To the design office,

We build small packaging and assembly machines and need an AC permanent magnet servo motor for their feed axes: 20,000 a year. Nothing hangs on these axes, so the motor need not hold still with the power off.

It must give 400 W at 3,000 rpm: 1.27 N m continuously and 3.81 N m for short moves. Our 220 V class drive has a 310 V link and supplies up to 3 A continuous and 10 A peak per phase. It must know the absolute shaft angle within one turn at power-on, over RS-485 with a 5 V supply. Both leads end in our plugs: four-way power at 4.2 mm pitch, and six-way shielded IEEE 1394 type. Each lead must stand a tug of 100 N.

The machine face is fixed: 60 mm square flange, 50 h6 pilot 3 mm high, four 5.5 mm holes on a 70 mm circle, and a 14 h6 shaft 30 mm long with a 5 mm key and an M5 end thread. The belt pulls with 245 N at mid-length of the shaft; allow 90 N axially, either way. Bearings should last 20,000 hours at 3,000 rpm.

Behind the mounting face we have 105 mm. The body must stay within the flange's width, but on one side body and leads may reach 50 mm from the shaft axis. Mass: 1.4 kg at most.

The motor bolts to a black aluminium plate of 250 x 250 x 6 mm or more, in air up to 40 °C, with dust and splashing water. We want IP65 for the body, IP54 at the turning shaft, and a class F winding.

Our partner, a small-motor works, will build it. They have no clean room and do not wind by hand. Tools must pay back within two years. We aim at 60 euros a motor, leads included.

Regards,
Purchasing, machine division

**Design reasoning**

**What the shaft and the plate ask**

1.27 N m at 314 rad/s is 399 W. On a rotor 31 mm across and 36 mm long that is a mean shear of 23 kPa (1.27 / (2π × 0.0155² × 0.036)), which surface magnets can give.

The belt acts 15 mm before the mounting face. With bearing centres 8.5 and 69 mm behind it, the front bearing carries 245 × 84 / 60.5 = 340 N and the rear one 95 N. Bending peaks near the front bearing, at about 17 MPa in the 14.6 mm relief (95 N × 56 mm / 305 mm³). With the peak torque and a notch factor of 3 that is about 61 MPa, of some 200 that C45 stands in fatigue, so fits decide the shaft's diameters, not strength.

Air at 40 °C and an estimated frame rise of 70 K put the frame near 110 °C. That temperature rules seals, plastics and electronics. It also burns a hand at a touch, and protection from that is missed: the model doesn't have a guard. The body must stay within the flange's width, so the guard has to stand on the buyer's machine. Before release, its reach over the motor and the hot part of the plate, its openings for the air and its fixing must be settled with the buyer, and the temperatures tested with it in place.

**Fitting a motor and an encoder into 105 mm**

| Choice | Taken | Alternative, and why it loses |
|---|---|---|
| Stator core | twelve segments, each wound by machine | A whole ring has slot mouths of 1.73 mm: hardly any room for a winding needle with 0.5 mm wire, and hand insertion is excluded |
| Frame | extruded housing between two cast shields | A cast pot in one with the rear shield is 57 mm deep: 1° of draft leaves 1 mm a side to turn away, into the casting's pores |
| Angle sensing | magnet and chip | An optical disc wants a clean room and costs more |
| Power outlet | low hood, cable leaving flat and slanting forward | An upright gland and the bend of a 7 mm cable pass the 50 mm limit |
| Brake | none | Nothing hangs on the axis, and it would take length |

The joints between front shield, housing, rear shield and cover lie at 18, 56 and 75 mm, and the cover ends at 93. The rear bearing starts at 65, inside the ring of the cast winding, which ends at 67.9.

**Torque from twelve teeth and ten poles**

The core is 54 mm outside, 32 in the bore and 36 long, with 4.2 mm teeth. Each coil has 60 turns of 0.5 mm wire. I estimate 0.5 N m/A hot: 2.7 A at the rating and 8.8 A at the peak, both to be tested. At 2.15 ohm a phase the copper loses 3 × 2.7² × 2.15 = 47 W cold, and about 65 W hot. The current density is 13.8 A/mm², which is high, so the end turns are cast in heat-conducting epoxy.

Twelve slots and ten poles cog 60 times a turn, every 6°. The rotor has two packs staggered by half of that, 3°. The second pack is the first turned over, so one die serves both.

**Holding half a millimetre of air gap**

The stator is shrunk into the housing with 0.08 mm of interference. From 20 to 130 °C aluminium outgrows steel by 54 × 110 × 11e-6 = 0.065 mm. That leaves only 0.015 mm, so retaining compound backs up the fit. Seat and both spigots are cut in one chucking, as are the front shield's pilot and bearing seat. Spigot play can shift a shield by 0.05 mm, a tenth of the gap.

Four M3 x 60 tie screws clamp the frame. They run outside the O-rings, so water along them does not reach the inside. Their heads lie 0.6 mm behind the mounting face.

**Bearings for 20,000 hours**

The front bearing locates the shaft. With 90 N from outside and 40 N from the wave washer, its equivalent load is about 440 N. A 6202, rated near 7.6 kN, gives (7600 / 440)³ million turns, or 29,000 h. A 6002 of the same bore, near 5.7 kN, falls short at about 12,000 h under the same load. The rear 6001 floats against the washer.

The shield's passage and the stator's bore are both 32 mm, so the finished rotor goes in from the front.

**An encoder beside 110 °C**

A magnet in a brass hub turns 2.2 mm from the board's face, which leaves room for the sensor chip. The board makes 0.3 W. A 10 x 10 pad, 4 mm thick when squeezed and of 3 W/mK, has 13 K/W: the board runs 4 K above the cover. The estimate for the sensor's junction is 119 °C, against a grade of 125.

**Pieces and how they are made**

At 20,000 a year dies and moulds should pay, which is still to be costed, and the price aim rules out shields milled from solid.

| Pieces | Material | Process and what it asks |
|---|---|---|
| Front shield, rear shield, encoder cover | A380 | die-cast with draft, 1° on the outer walls; only seats, pilots, faces and holes are machined |
| Stator housing | 6063-T6 | extruded with its screw holes and key groove, sawn, turned, drilled for dowels |
| Bearing cap | 6061-T6 | turned, drilled |
| Stator and rotor laminations | M400-50A, 0.5 mm | progressive dies that interlock the packs |
| Tooth insulators, encoder carrier | PBT-GF30, the insulators V0 | moulded |
| Shaft | C45 | turned, knurled, milled, hardened under the seal, ground |
| Balance plates, encoder hub | brass | stamped and reamed; turned |
| Winding board, encoder board | FR4 | etched |
| Power hood, encoder elbow, elbow cap | PA6-GF30, the hood V0 | moulded; hood and elbow need a slide |
| Gland nut, cable clamp | PA6 | moulded |
| Cable grommets | FKM | compression-moulded |
| Flat gaskets, access grommet | silicone | die-cut |

Bearings, shaft seal, O-rings, magnets, wire, slot paper, pins, resins, screws and plugs are bought.

**Two leads that stay put and stay dry**

The power cable's jacket is held by a gland on the hood. Its phase cores run unbroken through a window into the rear shield, are soldered into forked pins and potted. The earth core is the longest and ends under its own screw on bare metal.

The encoder cable carries a crimped ring, shut in the elbow by a welded cap. Its weld is π × 7.7 × 0.6 = 14.5 mm², so 100 N makes 7 MPa.

O-rings of 1 mm cord are squeezed to 0.8, and flat gaskets from 1.5 to 1.15 mm by solid feet, so screw torque does not set the squeeze. A lip seal closes the shaft.

**Order of assembly and service**

1. Stack, insulate and wind the segments. Close the ring, weld its seams, solder on the winding board and cast the resin.
2. Drop the stator into the hot housing. Fit the shields and tie screws.
3. Fit the hood. Solder and pot the phase cores through the rear shield's floor, fix the earth lug, and test the insulation.
4. Put the rotor in from the front on a fixture that resists the magnets, then fit the bearing cap.
5. Fit hub, magnet, carrier and board, then the cover with its elbow.

The encoder is reached by four screws, and the bearings without disturbing the stator. Neither cable can be renewed alone: one is potted at its joints, the other welded in.

**Check against the brief**

| Target | Verdict |
|---|---|
| 400 W, 1.27 and 3.81 N m within 3 and 10 A | to be tested; estimate 2.7 and 8.8 A. Of the link's 310 V the magnets induce 128 (0.5 / 3 × 314 × √6); the need at 8.8 A must be worked out from the inductance |
| Absolute angle, RS-485, 5 V, plugs | magnet, leads and plugs are drawn; sensor, controller and RS-485 driver aren't in the model yet and must be chosen and laid out; angle error to be tested |
| Machine face and shaft end | met: 60 square, pilot 50 h6 x 3, four 5.5 on 70, shaft 14 h6 x 30, 5 mm key, M5 |
| 245 N radial, 90 N axial | met: 61 MPa of 200 in the shaft; axially 13 MPa in the cap screws (130 N / 10.2 mm²) and 6 in the circlip's groove, of over 300 |
| 20,000 h | met for fatigue, 29,000 h; grease life at 110 °C to be worked out with the bearing maker, and tested |
| 105 mm behind the face | met, 93 |
| Flange width; 50 mm from the axis | met; 60 wide, and 45.8 at the top of the hood's spout |
| 1.4 kg | estimate 1.2 kg, to be weighed |
| Class F at 40 °C on the plate | to be tested; estimated winding rise 85 K of 105 |
| IP65 body, IP54 shaft | to be tested |
| 100 N tug on each lead | to be tested hot |
| No clean room, no hand winding | met |
| 60 euros, tools paid back in two years | not costed: parts, labour and tools must be priced before release; castings, extrusion, one rotor die and the magnetic encoder serve it |

Weak spots that stay open:
- The encoder has about 6 K in hand, by estimate. If the heat test finds none left, its chips must be of a 150 °C grade. On a smaller or bare plate the drive must lower the current, by the temperature that the encoder reports; the buyer has yet to say whether it can.
- The winding has no sensor of its own and relies on the drive's overload trip. Ask the buyer if that can be set to this winding; otherwise a sensor must be cast in.

design.py (build123d, millimetres) builds the pieces and their assembly, and ends with product, the parts list, where each made piece names the folder of its shop programs. Its other words: bodies: what moves as one, the first standing still; joins: how the copies of a body hold; joints: a tree, each at 0 in the pose drawn; flexible: thin and springy; cables: drawn only; order: each copy with the way it comes from, and how far; show: about six seconds of the product at work; stands: false if it is held, hung or bolted down; mounted: what a wall, door or bench holds; in_place: wound, tied or threaded where it sits; carries: the load of its use; yearly: how many are made in a year; spec: the ratings, loads, sizes and flows of such a product; drives: what moves each axis; tools: tool points with their payload. Part 1 of 3:

FILE: design.py
"""AC permanent magnet servo motor: 60 mm frame, 400 W, 3000 rpm, 12 slots, 10 poles, absolute encoder.

Motor pieces are drawn as seen from the rear: y up, z along the shaft toward the encoder.
A name that ends in _Z is a station, measured rearward from the mounting face.
"""
import functools
import math

from build123d import *


YEARLY = 20000
DRAFT = 1  # outer walls of castings and mouldings
STOCK = 0.5  # on cast faces that are machined
CAST_R = 1.5  # inside corners of castings
EDGE = 0.3  # broken edges and small lead-ins
LEAD_IN = 0.5
RELIEF_W, RELIEF_DEPTH = 1, 0.2  # grooves at shoulders

# Outline of the body
FRAME = 60
CHANNEL = 19.5  # from the axis to the walls of the corner channels
CHANNEL_R = 5
LOBE_R = 1.5
LOBE_ALONG, LOBE_OUT = 16.5, 26.7  # centre of a lobe: tie screws in one pinwheel, cover screws in the other
HOUSING_Z, REAR_Z, GASKET_Z, LUG_Z, END_Z = 18, 56, 74.7, 83, 93
GASKET_T, GASKET_GAP = 1.5, 1.15  # flat gaskets, free and squeezed
COVER_Z = GASKET_Z + GASKET_GAP

# Mounting face of the 60 mm servo frame
FLANGE_T, FLANGE_R = 6, 5
MOUNT_PCD, MOUNT_D = 70, 5.5
PILOT_D, PILOT_H = 50, 3  # h6
PILOT_RELIEF = 0.3  # undercut at its root, so that a sharp-edged bore seats on the face
NOTCH_W, NOTCH_DEPTH, NOTCH_R = 7, 4.6, 0.8  # as cast; the tie screws' heads stay behind the face

# Screws: clearance holes, tap drills, pitches
CLEAR = {2: 2.4, 2.5: 2.9, 3: 3.4}
TAP_DRILL = {2: 1.6, 2.5: 2.05, 3: 2.5, 5: 4.2}
PITCH = {2: 0.4, 2.5: 0.45, 3: 0.5, 5: 0.8}
TIE_L, TIE_THREAD = 60, 9
COVER_SCREW_L, COVER_THREAD = 14, 7
CAP_SCREW_L, CAP_THREAD = 8, 5.2
HOOD_SCREW_L, ELBOW_SCREW_L, OUTLET_THREAD = 12, 6, 3.6
SPRING_WASHER_D, SPRING_WASHER_T = 5.6, 1  # DIN 7980, M3
HOOD_WASHER_D, HOOD_WASHER_T = 4.5, 0.3  # DIN 433, M2
TOOTHED_D, TOOTHED_T = 6, 0.4  # DIN 6798 A, M3

# Spigots, O-rings and dowels between housing and shields
SPIGOT_D, SPIGOT_L, SPIGOT_PLAY = 57, 2, 0.1  # the shrunk-in stator swells the spigots by half of this play
ORING_BORE, ORING_CORD, ORING_GAP = 55, 1, 0.8
RECESS = SPIGOT_L + ORING_GAP
CAVITY_D, REAR_CAVITY_D = 54, 54.8
DOWEL_D, DOWEL_L, DOWEL_DEPTH, DOWEL_PLAY = 2, 8, 4.5, 0.05

# Bearing cap
CAP_D, CAP_T, CAP_PLAY = 46, 3, 0.06
CAP_GAP = ORING_GAP  # the cap bears on the outer ring alone; an O-ring round that ring seals the gap
CAP_FLOOR_Z = CAP_T + CAP_GAP
CAP_BOSS_D, CAP_RING_D, CAP_RING_DEPTH, CAP_HOLE_D = 34.5, 19.6, 0.2, 15.5
CAP_PCD = 40
CAP_PIN_SPAN, CAP_PIN_D, CAP_PIN_DEPTH = 28, 2.5, 2
CAP_RELIEF_D, CAP_RELIEF_Z = 29, 1  # with the seal's back, 1 mm clear of the circlip
SEAL_D, SEAL_W = 21, 3
SEAL_Z = CAP_RELIEF_Z - SEAL_W

# Bearings: bore, outside, width, outside of the inner ring
FRONT_BEARING, FRONT_BEARING_Z = (15, 35, 11, 21.4), CAP_T  # 6202
REAR_BEARING, REAR_BEARING_Z = (12, 28, 8, 17.1), 65  # 6001
JOURNAL_FIT = 0.01  # k5
WAVE_D, WAVE_BORE, WAVE_T, WAVE_H = 27.6, 23, 0.3, 1.4  # fitted; 2.7 high when free
CLIP_GROOVE_D, CLIP_GROOVE_W, CLIP_T = 14.3, 1.1, 1  # DIN 471, 15
SHOULDER_Z = FRONT_BEARING_Z + FRONT_BEARING[2]
POCKET_Z = REAR_BEARING_Z + REAR_BEARING[2] + WAVE_H

# Inside of the shields
FRONT_FLOOR_Z, FRONT_RIB_Z, PASSAGE_D = 5.5, 12.2, 32
FRONT_BOSS_D, FRONT_BOSS_Z, FRONT_BOSS_R = 41, 15.1, 2.5  # both bearing bosses stay 1.5 from the end turns
RIB_W, SCREW_BOSS_D = 2, 6
REAR_FLOOR_Z, REAR_BOSS_D, REAR_BOSS_Z, REAR_RIB_Z = 72.5, 33, 64.7, 69.3
PAD_D, PAD_Z = 46.8, 76.5  # centres the cover
NOSE_D, NOSE_Z, NOSE_BORE = 26, 78, 13  # centres the encoder carrier
EARTH_R, EARTH_ANGLE, EARTH_SCREW_L = 20, 5, 6  # the lug lies on the pad's bare, turned face
EARTH_BOSS_D, EARTH_BOSS_Z = 6, 71
LUG_T, LUG_BARREL_D, LUG_L = 0.75, 3.3, 9
WINDOW_W, WINDOW_FROM_Z, WINDOW_TO_Z, WINDOW_R = 19, 64, 71.6, 2.5  # under the hood: the power cable's cores come in
ACCESS_W, ACCESS_FROM_Y, ACCESS_TO_Y = 21, 17.4, 24.6  # in the floor: they are soldered and potted through it
ACCESS_T, ACCESS_FIT, EARTH_WAY = 2, 0.2, (8.2, 20.7)  # a grommet shuts it, and lets the earth core through
SEAT_Y, ELBOW_SEAT_Y, SEAT_PLAY, HOOD_SEAT_L = 29.4, 29, 0.2, 26  # milled seats of the two outlets

# Encoder cover
COVER_NOTCH_ALONG, COVER_NOTCH_OUT, COVER_NOTCH_R = 12.5, 23.2, 3
COVER_EDGE_R = 0.8
COVER_WALL = 2
COVER_RIB_Y = PAD_D / 2 + 0.15
GASKET_BORE = 47

# Stator
SLOTS = 12
STATOR_D, STATOR_BORE, STATOR_FIT, LEDGE_D = 54, 32, 0.08, 53  # still tight at 130 C
EXTRUDED_BORE = 52  # the housing's seat and ledge are both bored from it
STACK_Z, STACK_L, LAMINATION_T = 22, 36, 0.5
STACK_END_Z, LAYERS = STACK_Z + STACK_L, round(STACK_L / LAMINATION_T)
DIMPLE_D, DIMPLE_H, DIMPLE_FIT = 1.2, 0.25, 0.01  # half-sheared interlocks: each sheet is pressed into the one before, in the die
TOOTH_W, TIP_W, TIP_X, TIP_EDGE_X, YOKE_X, SLOT_R = 4.2, 6.6, 16.9, 16.3, 24.2, 0.25
TOOTH_DIMPLES = [(18.5, 0), (22.5, 0)]
TONGUE_AT, TONGUE_R = 25.9, 0.4
SEAM_R, SEAM_DEPTH = 0.6, 0.25  # keeps the weld between two segments under the stator's diameter
PEG_X, PEG_D, PEG_L = 25.2, 1.4, 2
TOOTH_ANGLES = [105 + 360 / SLOTS * k for k in range(SLOTS)]

# Insulation and winding
LINER_T, LINER_LAP, LINER_OVERLAP, LINER_GAP = 0.15, 2.4, 2.5, 0.03  # 2.5 of creepage round the paper's ends, and through its seam
BAR_R = 0.6
BAR_T = LINER_LAP + BAR_R  # the insulator's bar, over which the wire turns
OUTER_WALL_R, OUTER_WALL_W, OUTER_WALL_H = 26.2, 11.6, 7.4
INNER_WALL_T, INNER_WALL_W, INNER_WALL_H = 0.85, 7.6, 5.2
WIRE_D, TURNS = 0.5, 60  # 0.566 over the enamel: seven nested layers have 62 places
COIL_X, COIL_GAP = (TIP_X + LINER_T, YOKE_X - LINER_T), LINER_GAP + 2 * LINER_T  # its flanks, and its distance from the slot's middle
TERMINAL_X, TERMINAL_Y, TERMINAL_W, TERMINAL_L, TERMINAL_DEPTH = 25.15, 2.3, 0.5, 6.4, 2.6
TERMINAL_D, TERMINAL_BITE = math.sqrt(2) * TERMINAL_W, 0.03  # square pins in round holes: only their corners cut in, and the wall is not spread
WIRE_NOTCH_W, WIRE_NOTCH_H, WIRE_WRAP_H = 2.2, 5.4, 1.5  # each end of a coil passes a notch, and is wrapped round its pin
RING_D, RING_BORE, RING_T, RING_Z = 52.8, 35.6, 1.2, STACK_END_Z + OUTER_WALL_H  # the winding board
TERMINAL_HOLE, PHASE_HOLE = 1.1, 1.2
PHASE_Y, PHASE_PITCH = 20.3, 4.5
PHASE_PIN_D, PHASE_TAIL_D, PHASE_PIN_L, FORK_W, FORK_DEPTH = 1.8, 1, 4.6, 1, 1.4  # forked terminals for the power cable's cores
FORK_Z = RING_Z + PHASE_PIN_L - FORK_DEPTH + FORK_W / 2

# Resin round the wound stator, and the key on it that clocks the stator in the housing
# Its mould seats on the stack's front face, as the housing does, so its faces stand within 0.1 whatever the stack's height.
# The 0.45 by which stack, insulator and board may stray goes into the resin over the board, and into the slack of the cores.
RESIN_FRONT_D, RESIN_REAR_D, RESIN_STEP_D = 52.6, 53.8, 34.4
RESIN_FRONT_Z, RESIN_NOSE_Z, RESIN_STEP_Z, RESIN_REAR_Z = 14, 16, 63.9, 67.9
WELL_W, WELL_FROM_Y, WELL_TO_Y, WELL_WALL, WELL_Z = 12.4, 18.5, 23.3, 0.9, 71.4  # a wall round the phase pins holds their potting
GUIDE_ANGLE, GUIDE_W, GUIDE_R, GUIDE_L, GUIDE_PLAY = 60, 3, 27.6, 5, 0.3  # the key's groove stays as extruded

# Shaft: 14 h6 x 30, keyway to DIN 6885
SHAFT_D, SHAFT_L = 14, 30
KEY_W, KEY_L, KEY_DEPTH, KEY_Z, KEY_ANGLE = 5, 20, 3, -8, -8
KEYWAY_W = KEY_W - 0.03  # P9, the tight seat
END_THREAD, END_SINK_D = 10, 6.4
COLLAR_D, CORE_D, KNURL_FIT, STEP_D = 19.5, 16, 0.06, 15
CORE_SLOT_W, CORE_SLOT_Y = 3, 7  # clocks the two rotor packs
STUB_D, STUB_Z, STUB_THREAD = 8, 77, 7

# Rotor
POLES, STAGGER = 10, 3
ROTOR_D, WRAP_T = 31, 0.2
POLE_ANGLE = 90 + STAGGER / 2  # off the tab by half the stagger: the second pack is the first, turned over
CORE_FLAT, CORE_RIB_R = 12.3, 13.4
TAB_W, TAB_Y = CORE_SLOT_W - 0.06, CORE_SLOT_Y + 0.15
CORE_DIMPLE_R, CORE_DIMPLE_COUNT = 10.2, 5
MAGNET_W, MAGNET_T, MAGNET_EDGE, MAGNET_PLAY = 7.2, 3, 2.3, 0.2
MAGNET_L = STACK_L / 2 - MAGNET_PLAY
PLATE_D, PLATE_T = 30, 3  # the balance plates are reamed H7 for their press on the knurl

SHAFT_GROOVES = [  # diameter, station, width: the circlip's groove and three reliefs
    (CLIP_GROOVE_D, FRONT_BEARING_Z - CLIP_GROOVE_W, CLIP_GROOVE_W), (FRONT_BEARING[0] - 2 * RELIEF_DEPTH, SHOULDER_Z - RELIEF_W, RELIEF_W),
    (CORE_D - 2 * RELIEF_DEPTH, STACK_Z - PLATE_T, RELIEF_W), (REAR_BEARING[0] - 2 * RELIEF_DEPTH, REAR_BEARING_Z, RELIEF_W)]

# Encoder
BOARD_T = 1.6
HUB_D, HUB_Z, HUB_FLOOR_Z, HUB_END_Z, HUB_PLAY, HUB_SCREW_L = 11, 75, 79.5, 82, 0.03, 8
SENSE_D, SENSE_T, SENSE_PLAY = 8, 2.5, 0.1
ENCODER_D, ENCODER_Z, ENCODER_R, ENCODER_SCREW_L, ENCODER_THREAD = 40, 84.2, 17, 14, 5.4
ENCODER_ANGLES, ENCODER_HOLE = (30, 135, 270), 2.2  # unevenly spaced: the carrier fits the shield one way
CARRIER_WALL, CARRIER_BOSS_D, CARRIER_PLAY = 2, 5.6, 0.2
CARRIER_PEG_R, CARRIER_PEG_D, CARRIER_PEG_HOLE, CARRIER_PEG_ANGLES = 14.1, 1.4, 1.6, (0, 200)
LOOP_Z, WAY_PITCH = 89.3, 1.25  # the leads' spare loop over the board
SOCKET_AT, SOCKET_SIZE, PLUG_SIZE = (-4.5, 8), (9.5, 4, 4.25), (7.5, 5.7, 3)  # the JST GH pattern, 5 ways
HEAT_PAD_AT, HEAT_PAD_W, HEAT_PAD_T, HEAT_PAD_GAP = (9, -9), 10, 5, 4  # leads the board's heat to a platform in the cover; free and squeezed
PLATFORM_W, PLATFORM_Z = 12, ENCODER_Z + BOARD_T + HEAT_PAD_GAP

# Power hood; its x and y are those of the product, its z starts on the gasket
HOOD_Z = 63.5
HOOD_W, HOOD_DEEP, HOOD_H, HOOD_R, HOOD_BEVEL = 21, 12.5, 14.5, 2, 3.6
HOOD_WALL = 1.7
FOOT_W, FOOT_FRONT, FOOT_REAR, FOOT_T, FOOT_R = 23.6, 7.2, 10.9, 1.8, 3
HOOD_SCREW_X, EAR_R, HOOD_EAR_H, EAR_FLARE, EAR_BLEND_R, SCALLOP_R = 13.2, 2.6, 7.5, 20, 0.5, 3.3
STANDOFF_R = 2.15  # under each ear of an outlet: takes the screw's load and sets the gasket's squeeze
SPOUT_X, SPOUT_H, SPOUT_ANGLE = 3, 7, -55
NECK_R, NECK_L, CREST_R, CREST_L, COLLAR_R, COLLAR_L, BLEND_R = 6, 2.5, 8.5, 9, 7.3, 11.3, 2.5
GLAND_M, GLAND_PITCH, GLAND_L = 12, 1.5, 4.5  # moulded thread, as on an M12 gland
SPOUT_CORES = [(9, 5.7), (9, -5.7), (6, -4.6)]
PANELS = [(0, 1, 7, 3.6), (0, -2.3, 9, 1.6)]  # sunk fields on top: x, y, width, depth
NUT_D, NUT_L, NUT_RIBBED, NUT_AF, NUT_RIBS, NUT_HOLE = 14.4, 9.5, 5, 13, 24, 8.5
NUT_THREAD, NUT_BORE, NUT_BORE_L, NUT_SHOULDER = 5, 10.4, 7.2, 9  # the cone between the last two closes the clamp
GROMMET_D, GROMMET_SEAT, GROMMET_NOSE = 8.4, 2, 0.8
CLAMP_D, CLAMP_T, CLAMP_RING, CLAMP_CLOSE, CLAMP_FINGERS, CLAMP_SLIT = 9.9, 0.7, 0.9, 0.3, 8, 1
POWER_CABLE_D, CORE_WIRE_D, JACKET_END, CORE_SPREAD = 7, 1.5, 7, 1.1
WINDOW_L, WINDOW_Y = WINDOW_TO_Z - WINDOW_FROM_Z, (WINDOW_FROM_Z + WINDOW_TO_Z) / 2 - HOOD_Z

# Encoder elbow; its spout lies along its x
ELBOW_X, ELBOW_Z, ELBOW_ANGLE = 4.3, 84, -30  # it passes behind the hood's foot
ELBOW_R, ELBOW_H = 5, 5
ELBOW_L, ELBOW_END_R, ELBOW_BORE, ELBOW_SOCKET_D = 9.5, 4.8, 6, 7.7
SLEEVE_L, FERRULE_L, ELBOW_CAP_PILOT = 2, 3, 0.8  # in the socket, from its floor outward: grommet, crimp ring, and the pilot of the welded cap
FERRULE_D, FERRULE_T, FERRULE_BITE = 7.4, 0.5, 0.4  # the ring's waist is crimped this far into the jacket
ELBOW_CAP_D, ELBOW_CAP_T, ELBOW_CAP_BORE = 9.2, 1, 6.3
ELBOW_FLOOR_X = ELBOW_L - ELBOW_CAP_PILOT - FERRULE_L - SLEEVE_L
POTTING_D, JACKET_X, BUNDLE_R = 6.6, 3.2, 0.8  # the jacket ends in resin, and its cores turn down
ELBOW_SCREW_R, ELBOW_SCREW_ANGLE, ELBOW_EAR_H, ELBOW_FOOT_R = 7.6, 70, 1.9, 5.6
BUSH_D, BUSH_BORE, BUSH_L = 5.8, 3.6, 3  # lines the hole in the cover
ENCODER_CABLE_D, SIGNAL_WIRE_D = 6, 0.8

# Plugs on the cables: length, width, height
POWER_PLUG = (24, 11.6, 11.6)
ENCODER_PLUG = (33, 18, 11)

BASE = (Align.CENTER, Align.CENTER, Align.MIN)


def polar(radius, angle):
    return radius * math.cos(math.radians(angle)), radius * math.sin(math.radians(angle))


def turned_by(x, y, angle):
    c, s = polar(1, angle)
    return x * c - y * s, x * s + y * c


QUARTERS = (0, 90, 180, 270)
TIES = [turned_by(-LOBE_ALONG, LOBE_OUT, a) for a in QUARTERS]
COVER_SCREWS = [turned_by(LOBE_ALONG, LOBE_OUT, a) for a in QUARTERS]
DOWEL_AT = COVER_SCREWS[2]
MOUNTS = [polar(MOUNT_PCD / 2, 45 + a) for a in QUARTERS]
CAP_SCREWS = [polar(CAP_PCD / 2, a) for a in (90, 210, 330)]
CAP_PINS = [(CAP_PIN_SPAN / 2, 0), (-CAP_PIN_SPAN / 2, 0)]
ENCODER_SCREWS = [polar(ENCODER_R, a) for a in ENCODER_ANGLES]
CARRIER_PEGS = [polar(CARRIER_PEG_R, a) for a in CARRIER_PEG_ANGLES]
EARTH_AT = polar(EARTH_R, EARTH_ANGLE)
TERMINALS = [(TERMINAL_X, -TERMINAL_Y), (TERMINAL_X, TERMINAL_Y)]
TERMINAL_PADS = [turned_by(*p, a) for a in TOOTH_ANGLES for p in TERMINALS]
PHASE_PINS = [(0, PHASE_Y), (-PHASE_PITCH, PHASE_Y), (PHASE_PITCH, PHASE_Y)]  # U, V, W
CORE_DIMPLES = [polar(CORE_DIMPLE_R, POLE_ANGLE + 180 + 360 / CORE_DIMPLE_COUNT * k) for k in range(CORE_DIMPLE_COUNT)]
HOOD_SCREWS = [(-HOOD_SCREW_X, 0), (HOOD_SCREW_X, 0)]
ELBOW_SCREWS = [polar(r, ELBOW_SCREW_ANGLE) for r in (-ELBOW_SCREW_R, ELBOW_SCREW_R)]
SPOUT = Location((SPOUT_X, 0, SPOUT_H), (0, 0, SPOUT_ANGLE))  # x runs out along the cable
ALONG_X = Location((0, 0, 0), (0, 90, 0))  # lays a piece's z along x


# ---------------------------------------------------------------- shared sketches and cuts

def half_section(*points):
    """The section of a round feature, from (radius, z) corners; a third number rounds that corner."""
    with BuildSketch(Plane.XZ) as section:
        with BuildLine():
            Polyline(*[p[:2] for p in points], close=True)
        make_face()
        for r, z, radius in (p for p in points if len(p) > 2):
            fillet(corners_at(section, [(r, z)]), radius)
    return section.sketch


def top_plane(x, z, y=SEAT_Y):
    """A seat on top of the body, with the product's x and y."""
    return Plane((-x, y, z), x_dir=(-1, 0, 0), z_dir=(0, 1, 0))


def corners_at(sketch, points):
    return [v for v in sketch.vertices() if any(math.dist((v.X, v.Y), p) < 0.01 for p in points)]


def fourfold(quarter, z=0.0):
    """An outline from the (x, y, radius) corners of its first quarter."""
    with BuildSketch(Plane.XY.offset(z)) as outline:
        Polygon(*[turned_by(x, y, a) for a in QUARTERS for x, y, _ in quarter], align=None)
        for x, y, radius in quarter:
            fillet(corners_at(outline, [turned_by(x, y, a) for a in QUARTERS]), radius)
    return outline.sketch


def body_outline(z=0.0, inset=0.0):
    """The square with its four corner channels."""
    side, channel = FRAME / 2 - inset, CHANNEL - inset
    return fourfold([(side, channel, LOBE_R - inset), (channel, channel, CHANNEL_R + inset), (channel, side, LOBE_R - inset)], z)


def cover_notches(z=0.0, grow=0.0):
    """The room of the four cover screws."""
    with BuildSketch(Plane.XY.offset(z)) as notches:
        with PolarLocations(0, 4):
            with Locations((COVER_NOTCH_ALONG - grow, COVER_NOTCH_OUT - grow)):
                RectangleRounded(FRAME / 4, FRAME / 4, COVER_NOTCH_R + grow, align=Align.MIN)
    return notches.sketch


def cover_inside():
    """One wall inside the cover's channels and notches."""
    side, channel, along, out = (size - COVER_WALL for size in (FRAME / 2, CHANNEL, COVER_NOTCH_ALONG, COVER_NOTCH_OUT))
    diagonal = 2 * CHANNEL
    return fourfold([(side, channel, LOBE_R), (diagonal - channel, channel, 3), (diagonal - out, out, 3), (along, out, COVER_NOTCH_R + COVER_WALL), (along, side, LOBE_R)])


def drafted(outline, height, angle=DRAFT):
    """An outline extruded along z, whose sides lean inward as they rise."""
    with BuildPart() as prism:
        extrude(outline, amount=height)
        draft(prism.faces().filter_by(Plane.XY, reverse=True), Plane.XY.offset(outline.center().Z), angle)
    return prism.part


@functools.cache
def tapped_hole(size, thread):
    """A blind tapped hole that runs down from z = 0: sunk mouth, thread, and the drill's run-out."""
    r, core, sink = size / 2, TAP_DRILL[size] / 2, 0.05 * size
    drilled = drilled_depth(size, thread)
    with BuildPart() as hole:
        revolve(half_section((0, 0), (r + sink, 0), (r, -sink), (r, -thread), (core, -thread), (core, -drilled), (0, -drilled - point_of(2 * core))), Axis.Z)
    return hole.part


def drilled_depth(size, thread):
    return thread + 2 * PITCH[size]


def point_of(d):
    """Height of the point of a 140 degree drill."""
    return d / 2 * math.tan(math.radians(20))


@functools.cache
def dowel_hole(d):
    """A blind reamed hole that runs down from z = 0."""
    with BuildPart() as hole:
        revolve(half_section((0, 0), (d / 2 + EDGE, 0), (d / 2, -EDGE), (d / 2, -DOWEL_DEPTH), (0.95, -DOWEL_DEPTH), (0.95, -DOWEL_DEPTH - 0.6), (0, -DOWEL_DEPTH - 0.6 - point_of(1.9))), Axis.Z)
    return hole.part


def facing_front(point, z):
    return Location((*point, z), (180, 0, 0))


def hood_seat(plane):
    """The milled seat of the hood's foot, which runs out through both faces of the rear shield."""
    with BuildSketch(plane) as seat:
        with Locations((0, (FOOT_REAR - FOOT_FRONT) / 2)):
            Rectangle(FOOT_W + 2 * SEAT_PLAY, HOOD_SEAT_L)
        SlotCenterToCenter(2 * HOOD_SCREW_X, 2 * (EAR_R + SEAT_PLAY))
    return seat.sketch


def window(plane=Plane.XY, grow=0.0):
    """The opening for the power cable's cores in the rear shield."""
    with BuildSketch(plane) as opening:
        with Locations((0, WINDOW_Y)):
            RectangleRounded(WINDOW_W + 2 * grow, WINDOW_L + 2 * grow, WINDOW_R + grow)
    return opening.sketch


def interlocked(outline, dimples):
    """A lamination with half-sheared dimples: a peg above, a pit below."""
    with BuildPart() as sheet:
        extrude(outline, amount=LAMINATION_T)
        with Locations(*dimples):
            Cylinder((DIMPLE_D + DIMPLE_FIT) / 2, LAMINATION_T + DIMPLE_H, align=BASE)
            Cylinder(DIMPLE_D / 2, DIMPLE_H, align=BASE, mode=Mode.SUBTRACT)
    return sheet.part


def pierced(outline, dimples):
    """The lamination that ends a pack: holes take the pegs of its neighbour, and it has none of its own."""
    with BuildPart() as sheet:
        extrude(outline, amount=LAMINATION_T)
        with Locations(*dimples):
            Hole(DIMPLE_D / 2)
    return sheet.part


def elbow_foot(plane=Plane.XY, grow=0.0):
    with BuildSketch(plane) as foot:
        Circle(ELBOW_FOOT_R + grow)
        SlotCenterToCenter(2 * ELBOW_SCREW_R, 2 * (EAR_R + grow), rotation=ELBOW_SCREW_ANGLE)
    return foot.sketch


# ---------------------------------------------------------------- shields, housing and cover

@functools.cache
def front_shield_casting():
    """As it leaves the die, parted at the back of the flange."""
    seat, recess_z = FRONT_BEARING[1] / 2, HOUSING_Z - RECESS
    with BuildPart() as casting:
        with BuildSketch(Plane.XY.offset(FLANGE_T)):
            RectangleRounded(FRAME, FRAME, FLANGE_R)
        extrude(amount=-FLANGE_T - STOCK, taper=DRAFT)
        add(drafted(body_outline(FLANGE_T), HOUSING_Z - FLANGE_T + STOCK))
        revolve(half_section((0, -STOCK), (PILOT_D / 2 + 0.6, -STOCK), (PILOT_D / 2 + 0.4, -PILOT_H - STOCK), (0, -PILOT_H - STOCK)), Axis.Z)
        # cored from the front: the cap's recess, the bearing seat and the rotor's passage
        revolve(half_section((0, -PILOT_H - STOCK), (CAP_D / 2 - 0.3, -PILOT_H - STOCK), (CAP_D / 2 - 0.7, CAP_FLOOR_Z - STOCK, 0.6), (seat - 0.3, CAP_FLOOR_Z - STOCK), (seat - 0.8, SHOULDER_Z - STOCK, 0.6),
                             (PASSAGE_D / 2 - 0.4, SHOULDER_Z - STOCK), (PASSAGE_D / 2 - 0.6, FRONT_BOSS_Z), (0, FRONT_BOSS_Z)), Axis.Z, mode=Mode.SUBTRACT)
        # cored from the rear: the room round the bearing boss
        revolve(half_section((0, HOUSING_Z + STOCK), (SPIGOT_D / 2 - 0.4, HOUSING_Z + STOCK), (SPIGOT_D / 2 - 0.6, recess_z + STOCK, 0.6), (CAVITY_D / 2, recess_z + STOCK),
                             (CAVITY_D / 2 - 0.5, FRONT_FLOOR_Z, CAST_R), (FRONT_BOSS_D / 2 + 0.5, FRONT_FLOOR_Z, CAST_R), (FRONT_BOSS_D / 2, FRONT_BOSS_Z, FRONT_BOSS_R), (0, FRONT_BOSS_Z)), Axis.Z, mode=Mode.SUBTRACT)
        with BuildSketch(Plane.XY.offset(FRONT_RIB_Z)):  # ribs
            with PolarLocations(CAVITY_D / 2 - 3.5, 6, 30):
                Rectangle(8, RIB_W)
        extrude(amount=FRONT_FLOOR_Z - FRONT_RIB_Z - 0.5, taper=-2)
        with BuildSketch(Plane.XY.offset(FRONT_RIB_Z - 0.5)):  # bosses of the cap screws
            with Locations(*[(1.04 * x, 1.04 * y) for x, y in CAP_SCREWS]):
                Circle(SCREW_BOSS_D / 2 - 0.5)
        extrude(amount=FRONT_FLOOR_Z - FRONT_RIB_Z, taper=-2)
        with BuildSketch(Plane.XY.offset(NOTCH_DEPTH)):  # notches for the heads of the tie screws
            with PolarLocations(0, 4):
                with Locations((-LOBE_ALONG, LOBE_OUT + NOTCH_W / 2)):
                    SlotCenterToCenter(NOTCH_W, NOTCH_W - 0.3, rotation=90)
        extrude(amount=-NOTCH_DEPTH - STOCK, taper=-2, mode=Mode.SUBTRACT)
        fillet(casting.edges().filter_by(lambda e: abs(e.bounding_box().size.Z - NOTCH_DEPTH - STOCK) < 0.01 and max(abs(e.center().X), abs(e.center().Y)) > FRAME / 2 - EDGE), NOTCH_R)
    return casting.part


def front_shield_face():
    """The turned line of the mounting side, from the corners inward: (radius, z)."""
    pilot, recess, seat, passage = PILOT_D / 2, CAP_D / 2, FRONT_BEARING[1] / 2, PASSAGE_D / 2
    outer = [(FRAME * 0.75, 0), (pilot, 0), (pilot, -PILOT_H + LEAD_IN), (pilot - LEAD_IN, -PILOT_H)]
    inner = [(recess + EDGE, -PILOT_H), (recess, -PILOT_H + EDGE), (recess, CAP_FLOOR_Z), (seat + EDGE, CAP_FLOOR_Z), (seat, CAP_FLOOR_Z + EDGE), (seat, SHOULDER_Z), (passage, SHOULDER_Z), (passage, FRONT_BOSS_Z + 0.1)]
    return outer, inner


def make_front_shield():
    outer, inner = front_shield_face()
    recess = SPIGOT_D / 2
    with BuildPart() as shield:
        add(front_shield_casting())
        revolve(half_section(*outer, *inner, (0, inner[-1][1]), (0, -2 * PILOT_H), (outer[0][0], -2 * PILOT_H)), Axis.Z, mode=Mode.SUBTRACT)
        revolve(half_section((FRAME, HOUSING_Z), (recess + EDGE, HOUSING_Z), (recess, HOUSING_Z - EDGE), (recess, HOUSING_Z - RECESS), (0, HOUSING_Z - RECESS), (0, HOUSING_Z + 1), (FRAME, HOUSING_Z + 1)), Axis.Z, mode=Mode.SUBTRACT)
        revolve(half_section((PILOT_D / 2 - PILOT_RELIEF, 0), (PILOT_D, 0), (PILOT_D, -RELIEF_W), (PILOT_D / 2 - PILOT_RELIEF, -RELIEF_W)), Axis.Z, mode=Mode.SUBTRACT)
        with Locations(*[facing_front(p, 0) for p in MOUNTS]):
            CounterSinkHole(MOUNT_D / 2, MOUNT_D / 2 + EDGE, FLANGE_T + 0.1, 90)
        with Locations(*TIES):
            Hole(CLEAR[3] / 2)
        with Locations(*[facing_front(p, CAP_FLOOR_Z) for p in CAP_SCREWS]):
            add(tapped_hole(2.5, CAP_THREAD), mode=Mode.SUBTRACT)
        with Locations((*DOWEL_AT, HOUSING_Z)):
            add(dowel_hole(DOWEL_D + DOWEL_PLAY), mode=Mode.SUBTRACT)
    return shield.part


def bearing_cap_line():
    """Outside from the boss to the rim, and inside from the back to the front: (radius, z)."""
    rim, boss, seal = (CAP_D - CAP_PLAY) / 2, CAP_BOSS_D / 2, SEAL_D / 2
    outer = [(boss - EDGE, -PILOT_H), (boss, -PILOT_H + EDGE), (boss, 0), (rim - EDGE, 0), (rim, EDGE), (rim, CAP_T - LEAD_IN), (rim - LEAD_IN, CAP_T)]
    inner = [(CAP_RELIEF_D / 2, CAP_T), (CAP_RELIEF_D / 2, CAP_RELIEF_Z), (seal + EDGE, CAP_RELIEF_Z), (seal, CAP_RELIEF_Z - EDGE), (seal, SEAL_Z), (CAP_HOLE_D / 2, SEAL_Z)]
    ring = [(CAP_HOLE_D / 2, -PILOT_H + CAP_RING_DEPTH), (CAP_RING_D / 2 - CAP_RING_DEPTH, -PILOT_H + CAP_RING_DEPTH), (CAP_RING_D / 2, -PILOT_H)]
    return outer, inner, ring


def make_bearing_cap():
    outer, inner, ring = bearing_cap_line()
    with BuildPart() as cap:
        revolve(half_section(*outer, *inner, *ring), Axis.Z)
        with Locations(*CAP_SCREWS):
            Hole(CLEAR[2.5] / 2)
        with Locations(*[(*p, -PILOT_H) for p in CAP_PINS]):  # for the pins of the fitting tool
            Cylinder(CAP_PIN_D / 2, CAP_PIN_DEPTH, align=BASE, mode=Mode.SUBTRACT)
    return cap.part


def housing_section():
    """The extruded profile."""
    with BuildSketch() as section:
        add(body_outline())
        Circle(EXTRUDED_BORE / 2, mode=Mode.SUBTRACT)
        with PolarLocations(GUIDE_R, 1, GUIDE_ANGLE):  # groove for the stator's key
            RectangleRounded(GUIDE_W, GUIDE_W, EDGE, align=(Align.MAX, Align.CENTER), mode=Mode.SUBTRACT)
        with Locations(*TIES):
            Circle(CLEAR[3] / 2, mode=Mode.SUBTRACT)
    return section.sketch


def make_housing():
    length, spigot, bore = REAR_Z - HOUSING_Z, (SPIGOT_D - SPIGOT_PLAY) / 2, STATOR_D / 2
    ledge, end = STACK_Z - HOUSING_Z, length + SPIGOT_L
    with BuildPart() as housing:
        with BuildSketch(Plane.XY.offset(-SPIGOT_L)):
            add(housing_section())
        extrude(amount=length + 2 * SPIGOT_L)
        Hole(LEDGE_D / 2)
        for face, way in ((0, -1), (length, 1)):  # a spigot at each end
            tip = face + way * SPIGOT_L
            revolve(half_section((FRAME, face), (spigot, face), (spigot, tip - way * EDGE), (spigot - EDGE, tip), (FRAME, tip)), Axis.Z, mode=Mode.SUBTRACT)
        revolve(half_section((0, ledge), (bore, ledge), (bore, end - EDGE), (bore + EDGE, end), (0, end)), Axis.Z, mode=Mode.SUBTRACT)
        revolve(half_section((0, ledge), (bore + RELIEF_DEPTH, ledge), (bore + RELIEF_DEPTH, ledge + RELIEF_W), (0, ledge + RELIEF_W)), Axis.Z, mode=Mode.SUBTRACT)
        with Locations(facing_front(DOWEL_AT, 0), Location((*DOWEL_AT, length))):
            add(dowel_hole(DOWEL_D), mode=Mode.SUBTRACT)
    return housing.part


def access_outline(z=0.0, grow=0.0):
    """The opening in the rear shield's floor over the phase pins."""
    with BuildSketch(Plane.XY.offset(z)) as outline:
        with Locations((0, (ACCESS_FROM_Y + ACCESS_TO_Y) / 2)):
            RectangleRounded(ACCESS_W + 2 * grow, ACCESS_TO_Y - ACCESS_FROM_Y + 2 * grow, WINDOW_R + grow)
    return outline.sketch


@functools.cache
def access_core():
    start = REAR_FLOOR_Z - CAST_R
    with BuildPart() as opening:
        extrude(access_outline(start - REAR_Z), amount=PAD_Z + STOCK - start, taper=2 * DRAFT)
    return opening.part


def access_grommet_outline():
    with BuildSketch() as outline:
        add(access_outline(grow=ACCESS_FIT))
        with Locations(EARTH_WAY):
            Circle(CORE_WIRE_D / 2 - 0.05, mode=Mode.SUBTRACT)
    return outline.sketch


def make_access_grommet():
    """Parts the encoder's room from the winding's. It is tight in the opening, between the potted well and the edge of the cover gasket."""
    with BuildPart() as grommet:
        extrude(access_grommet_outline(), amount=ACCESS_T)
    return grommet.part


@functools.cache
def rear_shield_casting():
    """As it leaves the die, parted at its front face; z = 0 is that face once it is turned."""
    length, pad, nose, floor, boss, ribs, pocket = (z - REAR_Z for z in (GASKET_Z, PAD_Z, NOSE_Z, REAR_FLOOR_Z, REAR_BOSS_Z, REAR_RIB_Z, POCKET_Z))
    seat = REAR_BEARING[1] / 2
    with BuildPart() as casting:
        add(drafted(body_outline(-STOCK), length + 2 * STOCK))
        revolve(half_section((0, length), (PAD_D / 2 + 0.6, length), (PAD_D / 2 + 0.4, pad + STOCK), (NOSE_D / 2 + 0.5, pad + STOCK), (NOSE_D / 2 + 0.4, nose + STOCK), (0, nose + STOCK)), Axis.Z)
        # cored from the front: the room for the winding board, and the bearing pocket
        revolve(half_section((0, -STOCK), (SPIGOT_D / 2 - 0.4, -STOCK), (SPIGOT_D / 2 - 0.6, RECESS - STOCK, 0.4), (REAR_CAVITY_D / 2, RECESS - STOCK), (REAR_CAVITY_D / 2 - 0.3, floor, CAST_R),
                             (REAR_BOSS_D / 2 + 0.5, floor, CAST_R), (REAR_BOSS_D / 2, boss, 0.8), (seat - 0.3, boss), (seat - 0.8, pocket - STOCK, 0.6),
                             (NOSE_BORE / 2 - 0.3, pocket - STOCK), (NOSE_BORE / 2 - 0.7, nose + STOCK), (0, nose + STOCK)), Axis.Z, mode=Mode.SUBTRACT)
        with BuildSketch(Plane.XY.offset(ribs + 0.5)):  # ribs
            with PolarLocations(CAVITY_D / 2 - 5, 4, ENCODER_ANGLES[1], 270):
                Rectangle(11.4, RIB_W)
        extrude(amount=floor - ribs, taper=-2)
        with BuildSketch(Plane.XY.offset(ribs)):  # bosses of the encoder screws
            with Locations(*ENCODER_SCREWS):
                Circle(SCREW_BOSS_D / 2 - 0.6)
        extrude(amount=floor - ribs + 0.5, taper=-2)
        with BuildSketch(Plane.XY.offset(EARTH_BOSS_Z - REAR_Z)):  # boss of the earth screw
            with Locations(EARTH_AT):
                Circle(EARTH_BOSS_D / 2)
        extrude(amount=REAR_FLOOR_Z - EARTH_BOSS_Z + 0.5, taper=-5)
        add(access_core(), mode=Mode.SUBTRACT)
    return casting.part


def rear_shield_lines():
    """The turned lines: spigot recess and bearing pocket in front, the two pilots behind: (radius, z)."""
    length, pad, nose, boss, pocket = (z - REAR_Z for z in (GASKET_Z, PAD_Z, NOSE_Z, REAR_BOSS_Z, POCKET_Z))
    recess, seat = SPIGOT_D / 2, REAR_BEARING[1] / 2 + 0.01
    mouth = [(recess + EDGE, 0), (recess, EDGE), (recess, RECESS), (CAVITY_D / 2 - 1, RECESS)]
    bore = [(seat + LEAD_IN + 0.2, boss - 0.2), (seat, boss + LEAD_IN), (seat, pocket), (WAVE_BORE / 2 - 0.5, pocket), (NOSE_BORE / 2, pocket), (NOSE_BORE / 2, nose + 1)]
    back = [(NOSE_D / 2 - EDGE, nose), (NOSE_D / 2, nose - EDGE), (NOSE_D / 2, pad), (PAD_D / 2 - EDGE, pad), (PAD_D / 2, pad - EDGE), (PAD_D / 2, length), (FRAME * 0.65, length)]
    return mouth, bore, back


def make_rear_shield():
    mouth, bore, back = rear_shield_lines()
    length, pad, beyond = GASKET_Z - REAR_Z, PAD_Z - REAR_Z, bore[-1][1]
    seat = top_plane(0, HOOD_Z - REAR_Z)
    with BuildPart() as shield:
        add(rear_shield_casting())
        revolve(half_section((FRAME, 0), *mouth, (0, RECESS), (0, -1), (FRAME, -1)), Axis.Z, mode=Mode.SUBTRACT)
        revolve(half_section((0, bore[0][1]), *bore, (0, beyond)), Axis.Z, mode=Mode.SUBTRACT)
        revolve(half_section((0, back[0][1]), *back, (back[-1][0], beyond), (0, beyond)), Axis.Z, mode=Mode.SUBTRACT)
        extrude(hood_seat(seat), amount=1, mode=Mode.SUBTRACT)
        extrude(window(seat), amount=-5, mode=Mode.SUBTRACT)
        extrude(window(seat, EDGE), amount=-EDGE, taper=45, mode=Mode.SUBTRACT)
        with Locations(seat):
            with Locations(*HOOD_SCREWS):
                add(tapped_hole(2, OUTLET_THREAD), mode=Mode.SUBTRACT)
        with Locations(*[facing_front(p, 0) for p in TIES]):
            add(tapped_hole(3, TIE_THREAD), mode=Mode.SUBTRACT)
        with Locations(facing_front(DOWEL_AT, 0)):
            add(dowel_hole(DOWEL_D + DOWEL_PLAY), mode=Mode.SUBTRACT)
        with Locations(*[(*p, length) for p in COVER_SCREWS]):
            add(tapped_hole(3, COVER_THREAD), mode=Mode.SUBTRACT)
        with Locations(*[(*p, pad) for p in ENCODER_SCREWS]):
            add(tapped_hole(2, ENCODER_THREAD), mode=Mode.SUBTRACT)
        with Locations((*EARTH_AT, pad)):
            Hole(3 / 2)
    return shield.part


def elbow_seat():
    """The seat of the elbow on the cover, with the elbow's x and y."""
    return Plane(top_plane(ELBOW_X, ELBOW_Z - COVER_Z, ELBOW_SEAT_Y).location * Rot(0, 0, ELBOW_ANGLE))


@functools.cache
def cover_casting():
    """As it leaves the die, parted at its rim."""
    length, depth = END_Z - COVER_Z, END_Z - COVER_Z - COVER_WALL
    with BuildPart() as casting:
        add(drafted(body_outline(), length))
        extrude(cover_notches(LUG_Z - COVER_Z), amount=length, taper=-DRAFT, mode=Mode.SUBTRACT)  # the screws' lobes end as lugs
        fillet(casting.edges(Select.NEW).filter_by(lambda e: e.bounding_box().size.Z > 1), COVER_EDGE_R)
        fillet(casting.edges().group_by(Axis.Z)[-1], COVER_EDGE_R - 0.2)
        with BuildSketch():  # the lugs stand on the rear shield and limit the gasket's squeeze
            add(body_outline())
            add(cover_notches(), mode=Mode.INTERSECT)
        extrude(amount=-GASKET_GAP)
        room = drafted(cover_inside(), depth, 2 * DRAFT)
        add(room.fillet(0.8, room.edges().group_by(Axis.Z)[-1]), mode=Mode.SUBTRACT)
        with BuildSketch():  # ribs that centre it on the rear shield
            with PolarLocations(COVER_RIB_Y, 3, 180, 270):
                RectangleRounded(4.8, RIB_W - 0.4, 0.7, align=(Align.MIN, Align.CENTER))
        extrude(amount=depth + 0.5, taper=-2.5 * DRAFT)
        for screw in ELBOW_SCREWS:  # ribs that take the elbow's screws
            at = elbow_seat().from_local_coords(screw)
            start = max(at.Z - 3.5, 0)
            with BuildSketch(Plane.XY.offset(start)):
                with Locations((at.X, COVER_RIB_Y)):
                    RectangleRounded(3.8, 5.2, 0.8, align=(Align.CENTER, Align.MIN))
            extrude(amount=depth + 0.5 - start, taper=-2.5 * DRAFT)
        with BuildSketch(Plane.XY.offset(PLATFORM_Z - COVER_Z)):  # platform for the heat pad
            with Locations(HEAT_PAD_AT):
                RectangleRounded(PLATFORM_W, PLATFORM_W, CAST_R)
        extrude(amount=END_Z - COVER_WALL - PLATFORM_Z + 0.5, taper=-15)
    return casting.part


def make_encoder_cover():
    seat = elbow_seat()
    with BuildPart() as cover:
        add(cover_casting())
        with Locations(*COVER_SCREWS):
            Hole(CLEAR[3] / 2)
        extrude(elbow_foot(seat, SEAT_PLAY), amount=2, mode=Mode.SUBTRACT)
        with Locations(seat):
            Hole(ELBOW_BORE / 2, 7.5)
            with Locations(*ELBOW_SCREWS):
                add(tapped_hole(2, OUTLET_THREAD), mode=Mode.SUBTRACT)
    return cover.part


def cover_gasket_outline():
    with BuildSketch() as outline:
        add(body_outline(inset=0.4))
        add(cover_notches(grow=0.2), mode=Mode.SUBTRACT)
        Circle(GASKET_BORE / 2, mode=Mode.SUBTRACT)
    return outline.sketch


def make_cover_gasket():
    with BuildPart() as gasket:
        extrude(cover_gasket_outline(), amount=GASKET_T)
    return gasket.part


# ---------------------------------------------------------------- stator

def stator_lamination_outline():
    """One tooth with its piece of yoke, along x; a tongue on one side, a groove on the other."""
    half, outer, bore = 180 / SLOTS, (STATOR_D + STATOR_FIT) / 2, STATOR_BORE / 2
    tip = (math.sqrt(bore**2 - (TIP_W / 2) ** 2), TIP_W / 2)
    side = [tip, (TIP_EDGE_X, TIP_W / 2), (TIP_X, TOOTH_W / 2), (YOKE_X, TOOTH_W / 2), (YOKE_X, YOKE_X * math.tan(math.radians(half))), polar(outer, half)]
    other = [(x, -y) for x, y in side]
    with BuildSketch() as outline:
        with BuildLine():
            Polyline(*side)
            ThreePointArc(side[-1], (outer, 0), other[-1])
            Polyline(*other)
            ThreePointArc(other[0], (bore, 0), side[0])
        make_face()
        fillet(corners_at(outline, side[2:4] + other[2:4]), SLOT_R)
        with Locations(polar(TONGUE_AT, half)):
            Circle(TONGUE_R)
        with Locations(polar(TONGUE_AT, -half)):
            Circle(TONGUE_R, mode=Mode.SUBTRACT)
        with Locations(*[polar(outer + SEAM_R - SEAM_DEPTH, a) for a in (-half, half)]):
            Circle(SEAM_R, mode=Mode.SUBTRACT)
        with Locations((PEG_X, 0)):
            Circle(PEG_D / 2, mode=Mode.SUBTRACT)
    return outline.sketch


def make_stator_lamination():
    return interlocked(stator_lamination_outline(), TOOTH_DIMPLES)


def make_stator_end_lamination():
    return pierced(stator_lamination_outline(), TOOTH_DIMPLES)


@functools.cache
def make_tooth_insulator():
    """Caps one end of a segment: a bar for the wire between two walls, a peg into the stack, and two wire notches with the terminal pins' holes."""
    with BuildPart() as insulator:
        with BuildSketch(Plane.YZ.offset(TIP_X - INNER_WALL_T / 2)) as bar:
            Rectangle(TOOTH_W, BAR_T, align=(Align.CENTER, Align.MIN))
            fillet(bar.vertices().group_by(Axis.Y)[-1], BAR_R)
        extrude(amount=YOKE_X - TIP_X + INNER_WALL_T)
        with BuildSketch():
            with Locations((YOKE_X, 0)):
                Rectangle(5, OUTER_WALL_W, align=(Align.MIN, Align.CENTER))
            Circle(OUTER_WALL_R, mode=Mode.INTERSECT)
        extrude(amount=OUTER_WALL_H, taper=DRAFT / 2)
        with BuildSketch():
            with Locations((TIP_X, 0)):
                Rectangle(INNER_WALL_T, INNER_WALL_W, align=(Align.MAX, Align.CENTER))
        extrude(amount=INNER_WALL_H, taper=DRAFT / 2)
        with Locations((PEG_X, 0, 0)):
            Cone(PEG_D / 2 - 0.1, PEG_D / 2 - 0.01, PEG_L, align=(Align.CENTER, Align.CENTER, Align.MAX))
        with BuildSketch(Plane.XY.offset(WIRE_NOTCH_H)):
            with Locations(*TERMINALS):
                Rectangle(4, WIRE_NOTCH_W)
        extrude(amount=OUTER_WALL_H, taper=-2 * DRAFT, mode=Mode.SUBTRACT)
        with Locations(*[(*p, WIRE_NOTCH_H - TERMINAL_DEPTH) for p in TERMINALS]):
            Cylinder(TERMINAL_D / 2 - TERMINAL_BITE, TERMINAL_DEPTH, align=BASE, mode=Mode.SUBTRACT)
    return insulator.part

def slot_edge(x, gap):
    """The y at which a line runs that stays a gap short of the slot's middle."""
    c, s = polar(1, 180 / SLOTS)
    return (x * s - gap) / c


def half_slot(from_x, to_x, from_y, gap):
    return (from_x, from_y), (to_x, from_y), (to_x, slot_edge(to_x, gap)), (from_x, slot_edge(from_x, gap))


def make_slot_liner():
    """Paper folded right round one side of a coil. Its flaps overlap at the slot's mouth, so two liners part each coil from the next."""
    y = TOOTH_W / 2
    with BuildPart() as liner:
        with BuildSketch() as sleeve:
            Polygon(*half_slot(TIP_X, YOKE_X, y, LINER_GAP + LINER_T), align=None)
            Polygon(*half_slot(TIP_X, TIP_X + LINER_OVERLAP, y, LINER_GAP), align=None)
            fillet(sleeve.vertices().group_by(Axis.Y)[0], SLOT_R)
            Polygon(*half_slot(*COIL_X, y + LINER_T, COIL_GAP), align=None, mode=Mode.SUBTRACT)
        extrude(amount=STACK_L / 2 + LINER_LAP, both=True)
    return liner.part


def coil_pack(from_x, to_x):
    """The outside of a coil, which grows toward the yoke as the slot widens."""
    with BuildPart() as pack:
        for x in (from_x, to_x):
            build = slot_edge(x, COIL_GAP) - TOOTH_W / 2 - LINER_T
            with BuildSketch(Plane.YZ.offset(x)):
                RectangleRounded(2 * slot_edge(x, COIL_GAP), STACK_L + 2 * (BAR_T + build), BAR_R + build)
        loft()
    return pack.part


@functools.cache
def coil_ends():
    """The start and the finish of the wire, each wrapped round its terminal pin."""
    z = STACK_L / 2 + WIRE_NOTCH_H
    with BuildPart() as ends:
        with Locations(*[(*p, z) for p in TERMINALS]):
            Cylinder(TERMINAL_D / 2 + WIRE_D, WIRE_WRAP_H, align=BASE)
        with BuildSketch(Plane.YZ.offset(TERMINAL_X)):
            with Locations(*[(y, z + WIRE_D) for _, y in TERMINALS]):
                Circle(WIRE_D / 2)
        extrude(amount=COIL_X[1] - WIRE_D - TERMINAL_X)
    return ends.part


def make_coil():
    """The wound pack with its two ends; its turns and their hand are not drawn."""
    with BuildPart() as coil:
        add(coil_pack(*COIL_X))
        with BuildSketch(Plane.YZ.offset(TIP_X)):
            RectangleRounded(TOOTH_W + 2 * LINER_T, STACK_L + 2 * BAR_T, BAR_R)
        extrude(amount=YOKE_X - TIP_X, mode=Mode.SUBTRACT)
        add(coil_ends())
        with Locations(*TERMINALS):
            Box(TERMINAL_W, TERMINAL_W, 2 * STACK_L, mode=Mode.SUBTRACT)
    return coil.part


def make_winding_board():
    with BuildPart() as board:
        with BuildSketch():
            Circle(RING_D / 2)
            Circle(RING_BORE / 2, mode=Mode.SUBTRACT)
            with Locations(*TERMINAL_PADS):
                Circle(TERMINAL_HOLE / 2, mode=Mode.SUBTRACT)
            with Locations(*PHASE_PINS):
                Circle(PHASE_HOLE / 2, mode=Mode.SUBTRACT)
        extrude(amount=RING_T)
    return board.part


def well_outline(grow=0.0):
    with BuildSketch(Plane.XY.offset(RESIN_REAR_Z)) as outline:
        with Locations((0, (WELL_FROM_Y + WELL_TO_Y) / 2)):
            RectangleRounded(WELL_W + 2 * grow, WELL_TO_Y - WELL_FROM_Y + 2 * grow, EDGE + grow)
    return outline.sketch


@functools.cache
def well_room():
    """The room round the three phase pins, with a notch in its outer wall for each core."""
    with BuildPart() as room:
        with BuildSketch(Plane.XY.offset(RESIN_REAR_Z)):
            add(well_outline())
            with Locations(*PHASE_PINS):
                Rectangle(CORE_WIRE_D + 0.3, WELL_TO_Y + WELL_WALL - PHASE_Y, align=(Align.CENTER, Align.MIN))
        extrude(amount=WELL_Z - RESIN_REAR_Z)
    return room.part


def make_joint_potting():
    """Fills the well once the cores are soldered into the forks, so that no live metal is left bare."""
    with BuildPart() as resin:
        add(well_room())
        with Locations(*[(*p, RING_Z) for p in PHASE_PINS]):
            Cylinder(PHASE_PIN_D / 2, PHASE_PIN_L, align=BASE, mode=Mode.SUBTRACT)
        with BuildSketch(Plane.ZX.offset(PHASE_Y)):
            with Locations(*[(FORK_Z, x) for x, _ in PHASE_PINS]):
                Circle(CORE_WIRE_D / 2 + 0.02)
        extrude(amount=WELL_TO_Y + WELL_WALL - PHASE_Y, mode=Mode.SUBTRACT)
    return resin.part


def make_stator_resin():
    """Cast under vacuum round end turns, terminals and board, and through the slots' mouths; the film between the turns is not drawn."""
    bore, front, rear, step, middle = STATOR_BORE / 2, RESIN_FRONT_D / 2, RESIN_REAR_D / 2, RESIN_STEP_D / 2, STACK_Z + STACK_L / 2
    teeth = PolarLocations(0, SLOTS, TOOTH_ANGLES[0]).locations
    with BuildPart() as resin:
        revolve(half_section((bore, RESIN_NOSE_Z), (COIL_X[0], RESIN_NOSE_Z), (COIL_X[1], RESIN_FRONT_Z), (front, RESIN_FRONT_Z), (front, STACK_Z), (rear, STACK_END_Z),
                             (rear, RESIN_REAR_Z - EDGE), (rear - EDGE, RESIN_REAR_Z), (step, RESIN_REAR_Z), (step, RESIN_STEP_Z), (bore, RESIN_STEP_Z)), Axis.Z)
        with BuildSketch(Plane.YZ.rotated((0, 0, GUIDE_ANGLE)).offset(front - EDGE)) as key:
            with Locations((0, STACK_Z)):
                Rectangle(GUIDE_W - GUIDE_PLAY, GUIDE_L, align=(Align.CENTER, Align.MAX))
            chamfer(key.vertices().group_by(Axis.Y)[0], 1)
        extrude(amount=GUIDE_R - GUIDE_PLAY - front + EDGE)
        extrude(well_outline(WELL_WALL), amount=WELL_Z - RESIN_REAR_Z)
        add(well_room(), mode=Mode.SUBTRACT)
        with BuildSketch(Plane.XY.offset(STACK_Z)):  # the core, and the slots behind their mouths
            Circle(FRAME / 2)
            RegularPolygon(TIP_X, SLOTS, major_radius=False, mode=Mode.SUBTRACT)
            with Locations(*teeth):
                Polygon((0, TIP_W / 2), (0, -TIP_W / 2), (TIP_EDGE_X, -TIP_W / 2), (TIP_X, -TOOTH_W / 2 - SLOT_R), (TIP_X, TOOTH_W / 2 + SLOT_R), (TIP_EDGE_X, TIP_W / 2), align=None)
        extrude(amount=STACK_L, mode=Mode.SUBTRACT)
        with BuildSketch(Plane.XY.offset(middle)):  # the liners' laps
            RegularPolygon(YOKE_X, SLOTS, major_radius=False)
            RegularPolygon(TIP_X, SLOTS, major_radius=False, mode=Mode.SUBTRACT)
        extrude(amount=STACK_L / 2 + LINER_LAP, both=True, mode=Mode.SUBTRACT)
        with Locations(*[tooth * Pos(0, 0, middle) for tooth in teeth]):
            add(coil_pack(TIP_X - LINER_T, YOKE_X + LINER_T), mode=Mode.SUBTRACT)
            add(coil_ends(), mode=Mode.SUBTRACT)
        with Locations(*[tooth * end for tooth in teeth for end in (Location((0, 0, STACK_Z), (180, 0, 0)), Pos(0, 0, STACK_END_Z))]):
            add(make_tooth_insulator(), mode=Mode.SUBTRACT)
        with Locations(*[(*p, z) for p in TERMINAL_PADS for z in (STACK_END_Z + WIRE_NOTCH_H - TERMINAL_DEPTH, STACK_Z - WIRE_NOTCH_H)]):
            Cylinder(TERMINAL_D / 2, TERMINAL_L, align=BASE, mode=Mode.SUBTRACT)
        revolve(half_section((RING_BORE / 2, RING_Z), (RING_D / 2, RING_Z), (RING_D / 2, RING_Z + RING_T), (RING_BORE / 2, RING_Z + RING_T)), Axis.Z, mode=Mode.SUBTRACT)
        with Locations(*[(*p, RING_Z) for p in PHASE_PINS]):
            add(make_phase_pin(), mode=Mode.SUBTRACT)
    return resin.part


# ---------------------------------------------------------------- rotor

def shaft_line():
    """The shaft's outside from the tip to the encoder's end, without the circlip groove: (radius, z)."""
    tip, front, rear = SHAFT_D / 2, (FRONT_BEARING[0] + JOURNAL_FIT) / 2, (REAR_BEARING[0] + JOURNAL_FIT) / 2
    collar, core, step, stub = COLLAR_D / 2, (CORE_D + KNURL_FIT) / 2, STEP_D / 2, (STUB_D - HUB_PLAY) / 2
    core_z, core_end, rear_end = STACK_Z - PLATE_T, STACK_END_Z + PLATE_T + 1, REAR_BEARING_Z + REAR_BEARING[2]
    output = [(tip - LEAD_IN, -SHAFT_L), (tip, -SHAFT_L + LEAD_IN), (tip, -PILOT_H), (front, SEAL_Z), (front, SHOULDER_Z), (collar - EDGE, SHOULDER_Z), (collar, SHOULDER_Z + EDGE)]
    inside = [(collar, core_z), (core, core_z), (core, core_end - 1), (step, core_end), (step, REAR_BEARING_Z), (rear, REAR_BEARING_Z), (rear, rear_end), (rear - EDGE, rear_end + LEAD_IN),
              (stub, rear_end + LEAD_IN), (stub, STUB_Z - EDGE), (stub - EDGE, STUB_Z)]
    return output, inside


def make_shaft():
    output, inside = shaft_line()
    with BuildPart() as shaft:
        revolve(half_section((0, -SHAFT_L), *output, *inside, (0, STUB_Z)), Axis.Z)
        for d, z, width in SHAFT_GROOVES:
            revolve(half_section((d / 2, z), (COLLAR_D, z), (COLLAR_D, z + width), (d / 2, z + width)), Axis.Z, mode=Mode.SUBTRACT)
        with BuildSketch(Plane.ZX.offset(SHAFT_D / 2 - KEY_DEPTH)):  # keyway, open at the tip
            with Locations((KEY_Z - SHAFT_L / 2, 0)):
                SlotOverall(SHAFT_L, KEYWAY_W)
        extrude(amount=KEY_W, mode=Mode.SUBTRACT)
        with BuildSketch(Plane.ZX.offset(CORE_SLOT_Y)):  # slot for the tabs of the rotor packs, open toward the rear
            with Locations(((STACK_Z + STUB_Z) / 2, 0)):
                SlotCenterToCenter(STUB_Z - STACK_Z, CORE_SLOT_W)
        extrude(amount=CORE_SLOT_W, mode=Mode.SUBTRACT)
        with Locations(facing_front((0, 0), -SHAFT_L)):
            add(tapped_hole(5, END_THREAD), mode=Mode.SUBTRACT)
            CounterSinkHole(2, END_SINK_D / 2, 3, 60)
        with Locations((0, 0, STUB_Z)):
            add(tapped_hole(3, STUB_THREAD), mode=Mode.SUBTRACT)
            CounterSinkHole(1, 2, 3, 60)
    return shaft.part


def rotor_bore():
    """With a tab for the shaft's slot."""
    with BuildSketch() as bore:
        Circle(CORE_D / 2)
        with Locations((0, TAB_Y)):
            RectangleRounded(TAB_W, TAB_W, 0.25, align=(Align.CENTER, Align.MIN), mode=Mode.SUBTRACT)
    return bore.sketch


def rotor_lamination_outline():
    """Ten flats for the magnets, with a low rib between neighbours."""
    with BuildSketch() as outline:
        Circle(CORE_RIB_R)
        with PolarLocations(CORE_FLAT, POLES, POLE_ANGLE):
            RectangleRounded(MAGNET_T, MAGNET_W + MAGNET_PLAY, 0.25, align=(Align.MIN, Align.CENTER), mode=Mode.SUBTRACT)
        add(rotor_bore(), mode=Mode.SUBTRACT)
    return outline.sketch


def make_rotor_lamination():
    return interlocked(rotor_lamination_outline(), CORE_DIMPLES)


def make_rotor_end_lamination():
    return pierced(rotor_lamination_outline(), CORE_DIMPLES)


def make_magnet():
    """A loaf, thinner at its edges for a sinusoidal field."""
    half, edge = MAGNET_W / 2, CORE_FLAT + MAGNET_EDGE
    with BuildPart() as magnet:
        with BuildSketch() as loaf:
            with BuildLine():
                Polyline((edge, half), (CORE_FLAT, half), (CORE_FLAT, -half), (edge, -half))
                ThreePointArc((edge, -half), (CORE_FLAT + MAGNET_T, 0), (edge, half))
            make_face()
            chamfer(loaf.vertices().group_by(Axis.X)[0], 0.2)
        extrude(amount=MAGNET_L)
    return magnet.part


def make_magnet_wrap():
    with BuildPart() as wrap:
        Cylinder(ROTOR_D / 2, STACK_L, align=BASE)
        Hole(ROTOR_D / 2 - WRAP_T)
    return wrap.part


def make_balance_plate():
    with BuildPart() as plate:
        Cylinder(PLATE_D / 2, PLATE_T, align=BASE)
        Hole(CORE_D / 2)
    return plate.part


# ---------------------------------------------------------------- encoder

def encoder_hub_lines():
    """The bore for the shaft, and the pocket for the magnet with the screw's countersink: (radius, z)."""
    stub, floor, end = (z - HUB_Z for z in (STUB_Z, HUB_FLOOR_Z, HUB_END_Z))
    socket = [(STUB_D / 2 + EDGE, 0), (STUB_D / 2, EDGE), (STUB_D / 2, stub), (CLEAR[3] / 2, stub)]
    r = (SENSE_D + SENSE_PLAY) / 2
    pocket = [(r + EDGE, end), (r, end - EDGE), (r, floor), (3.46, floor), (CLEAR[3] / 2, floor - 1.76)]
    return socket, pocket
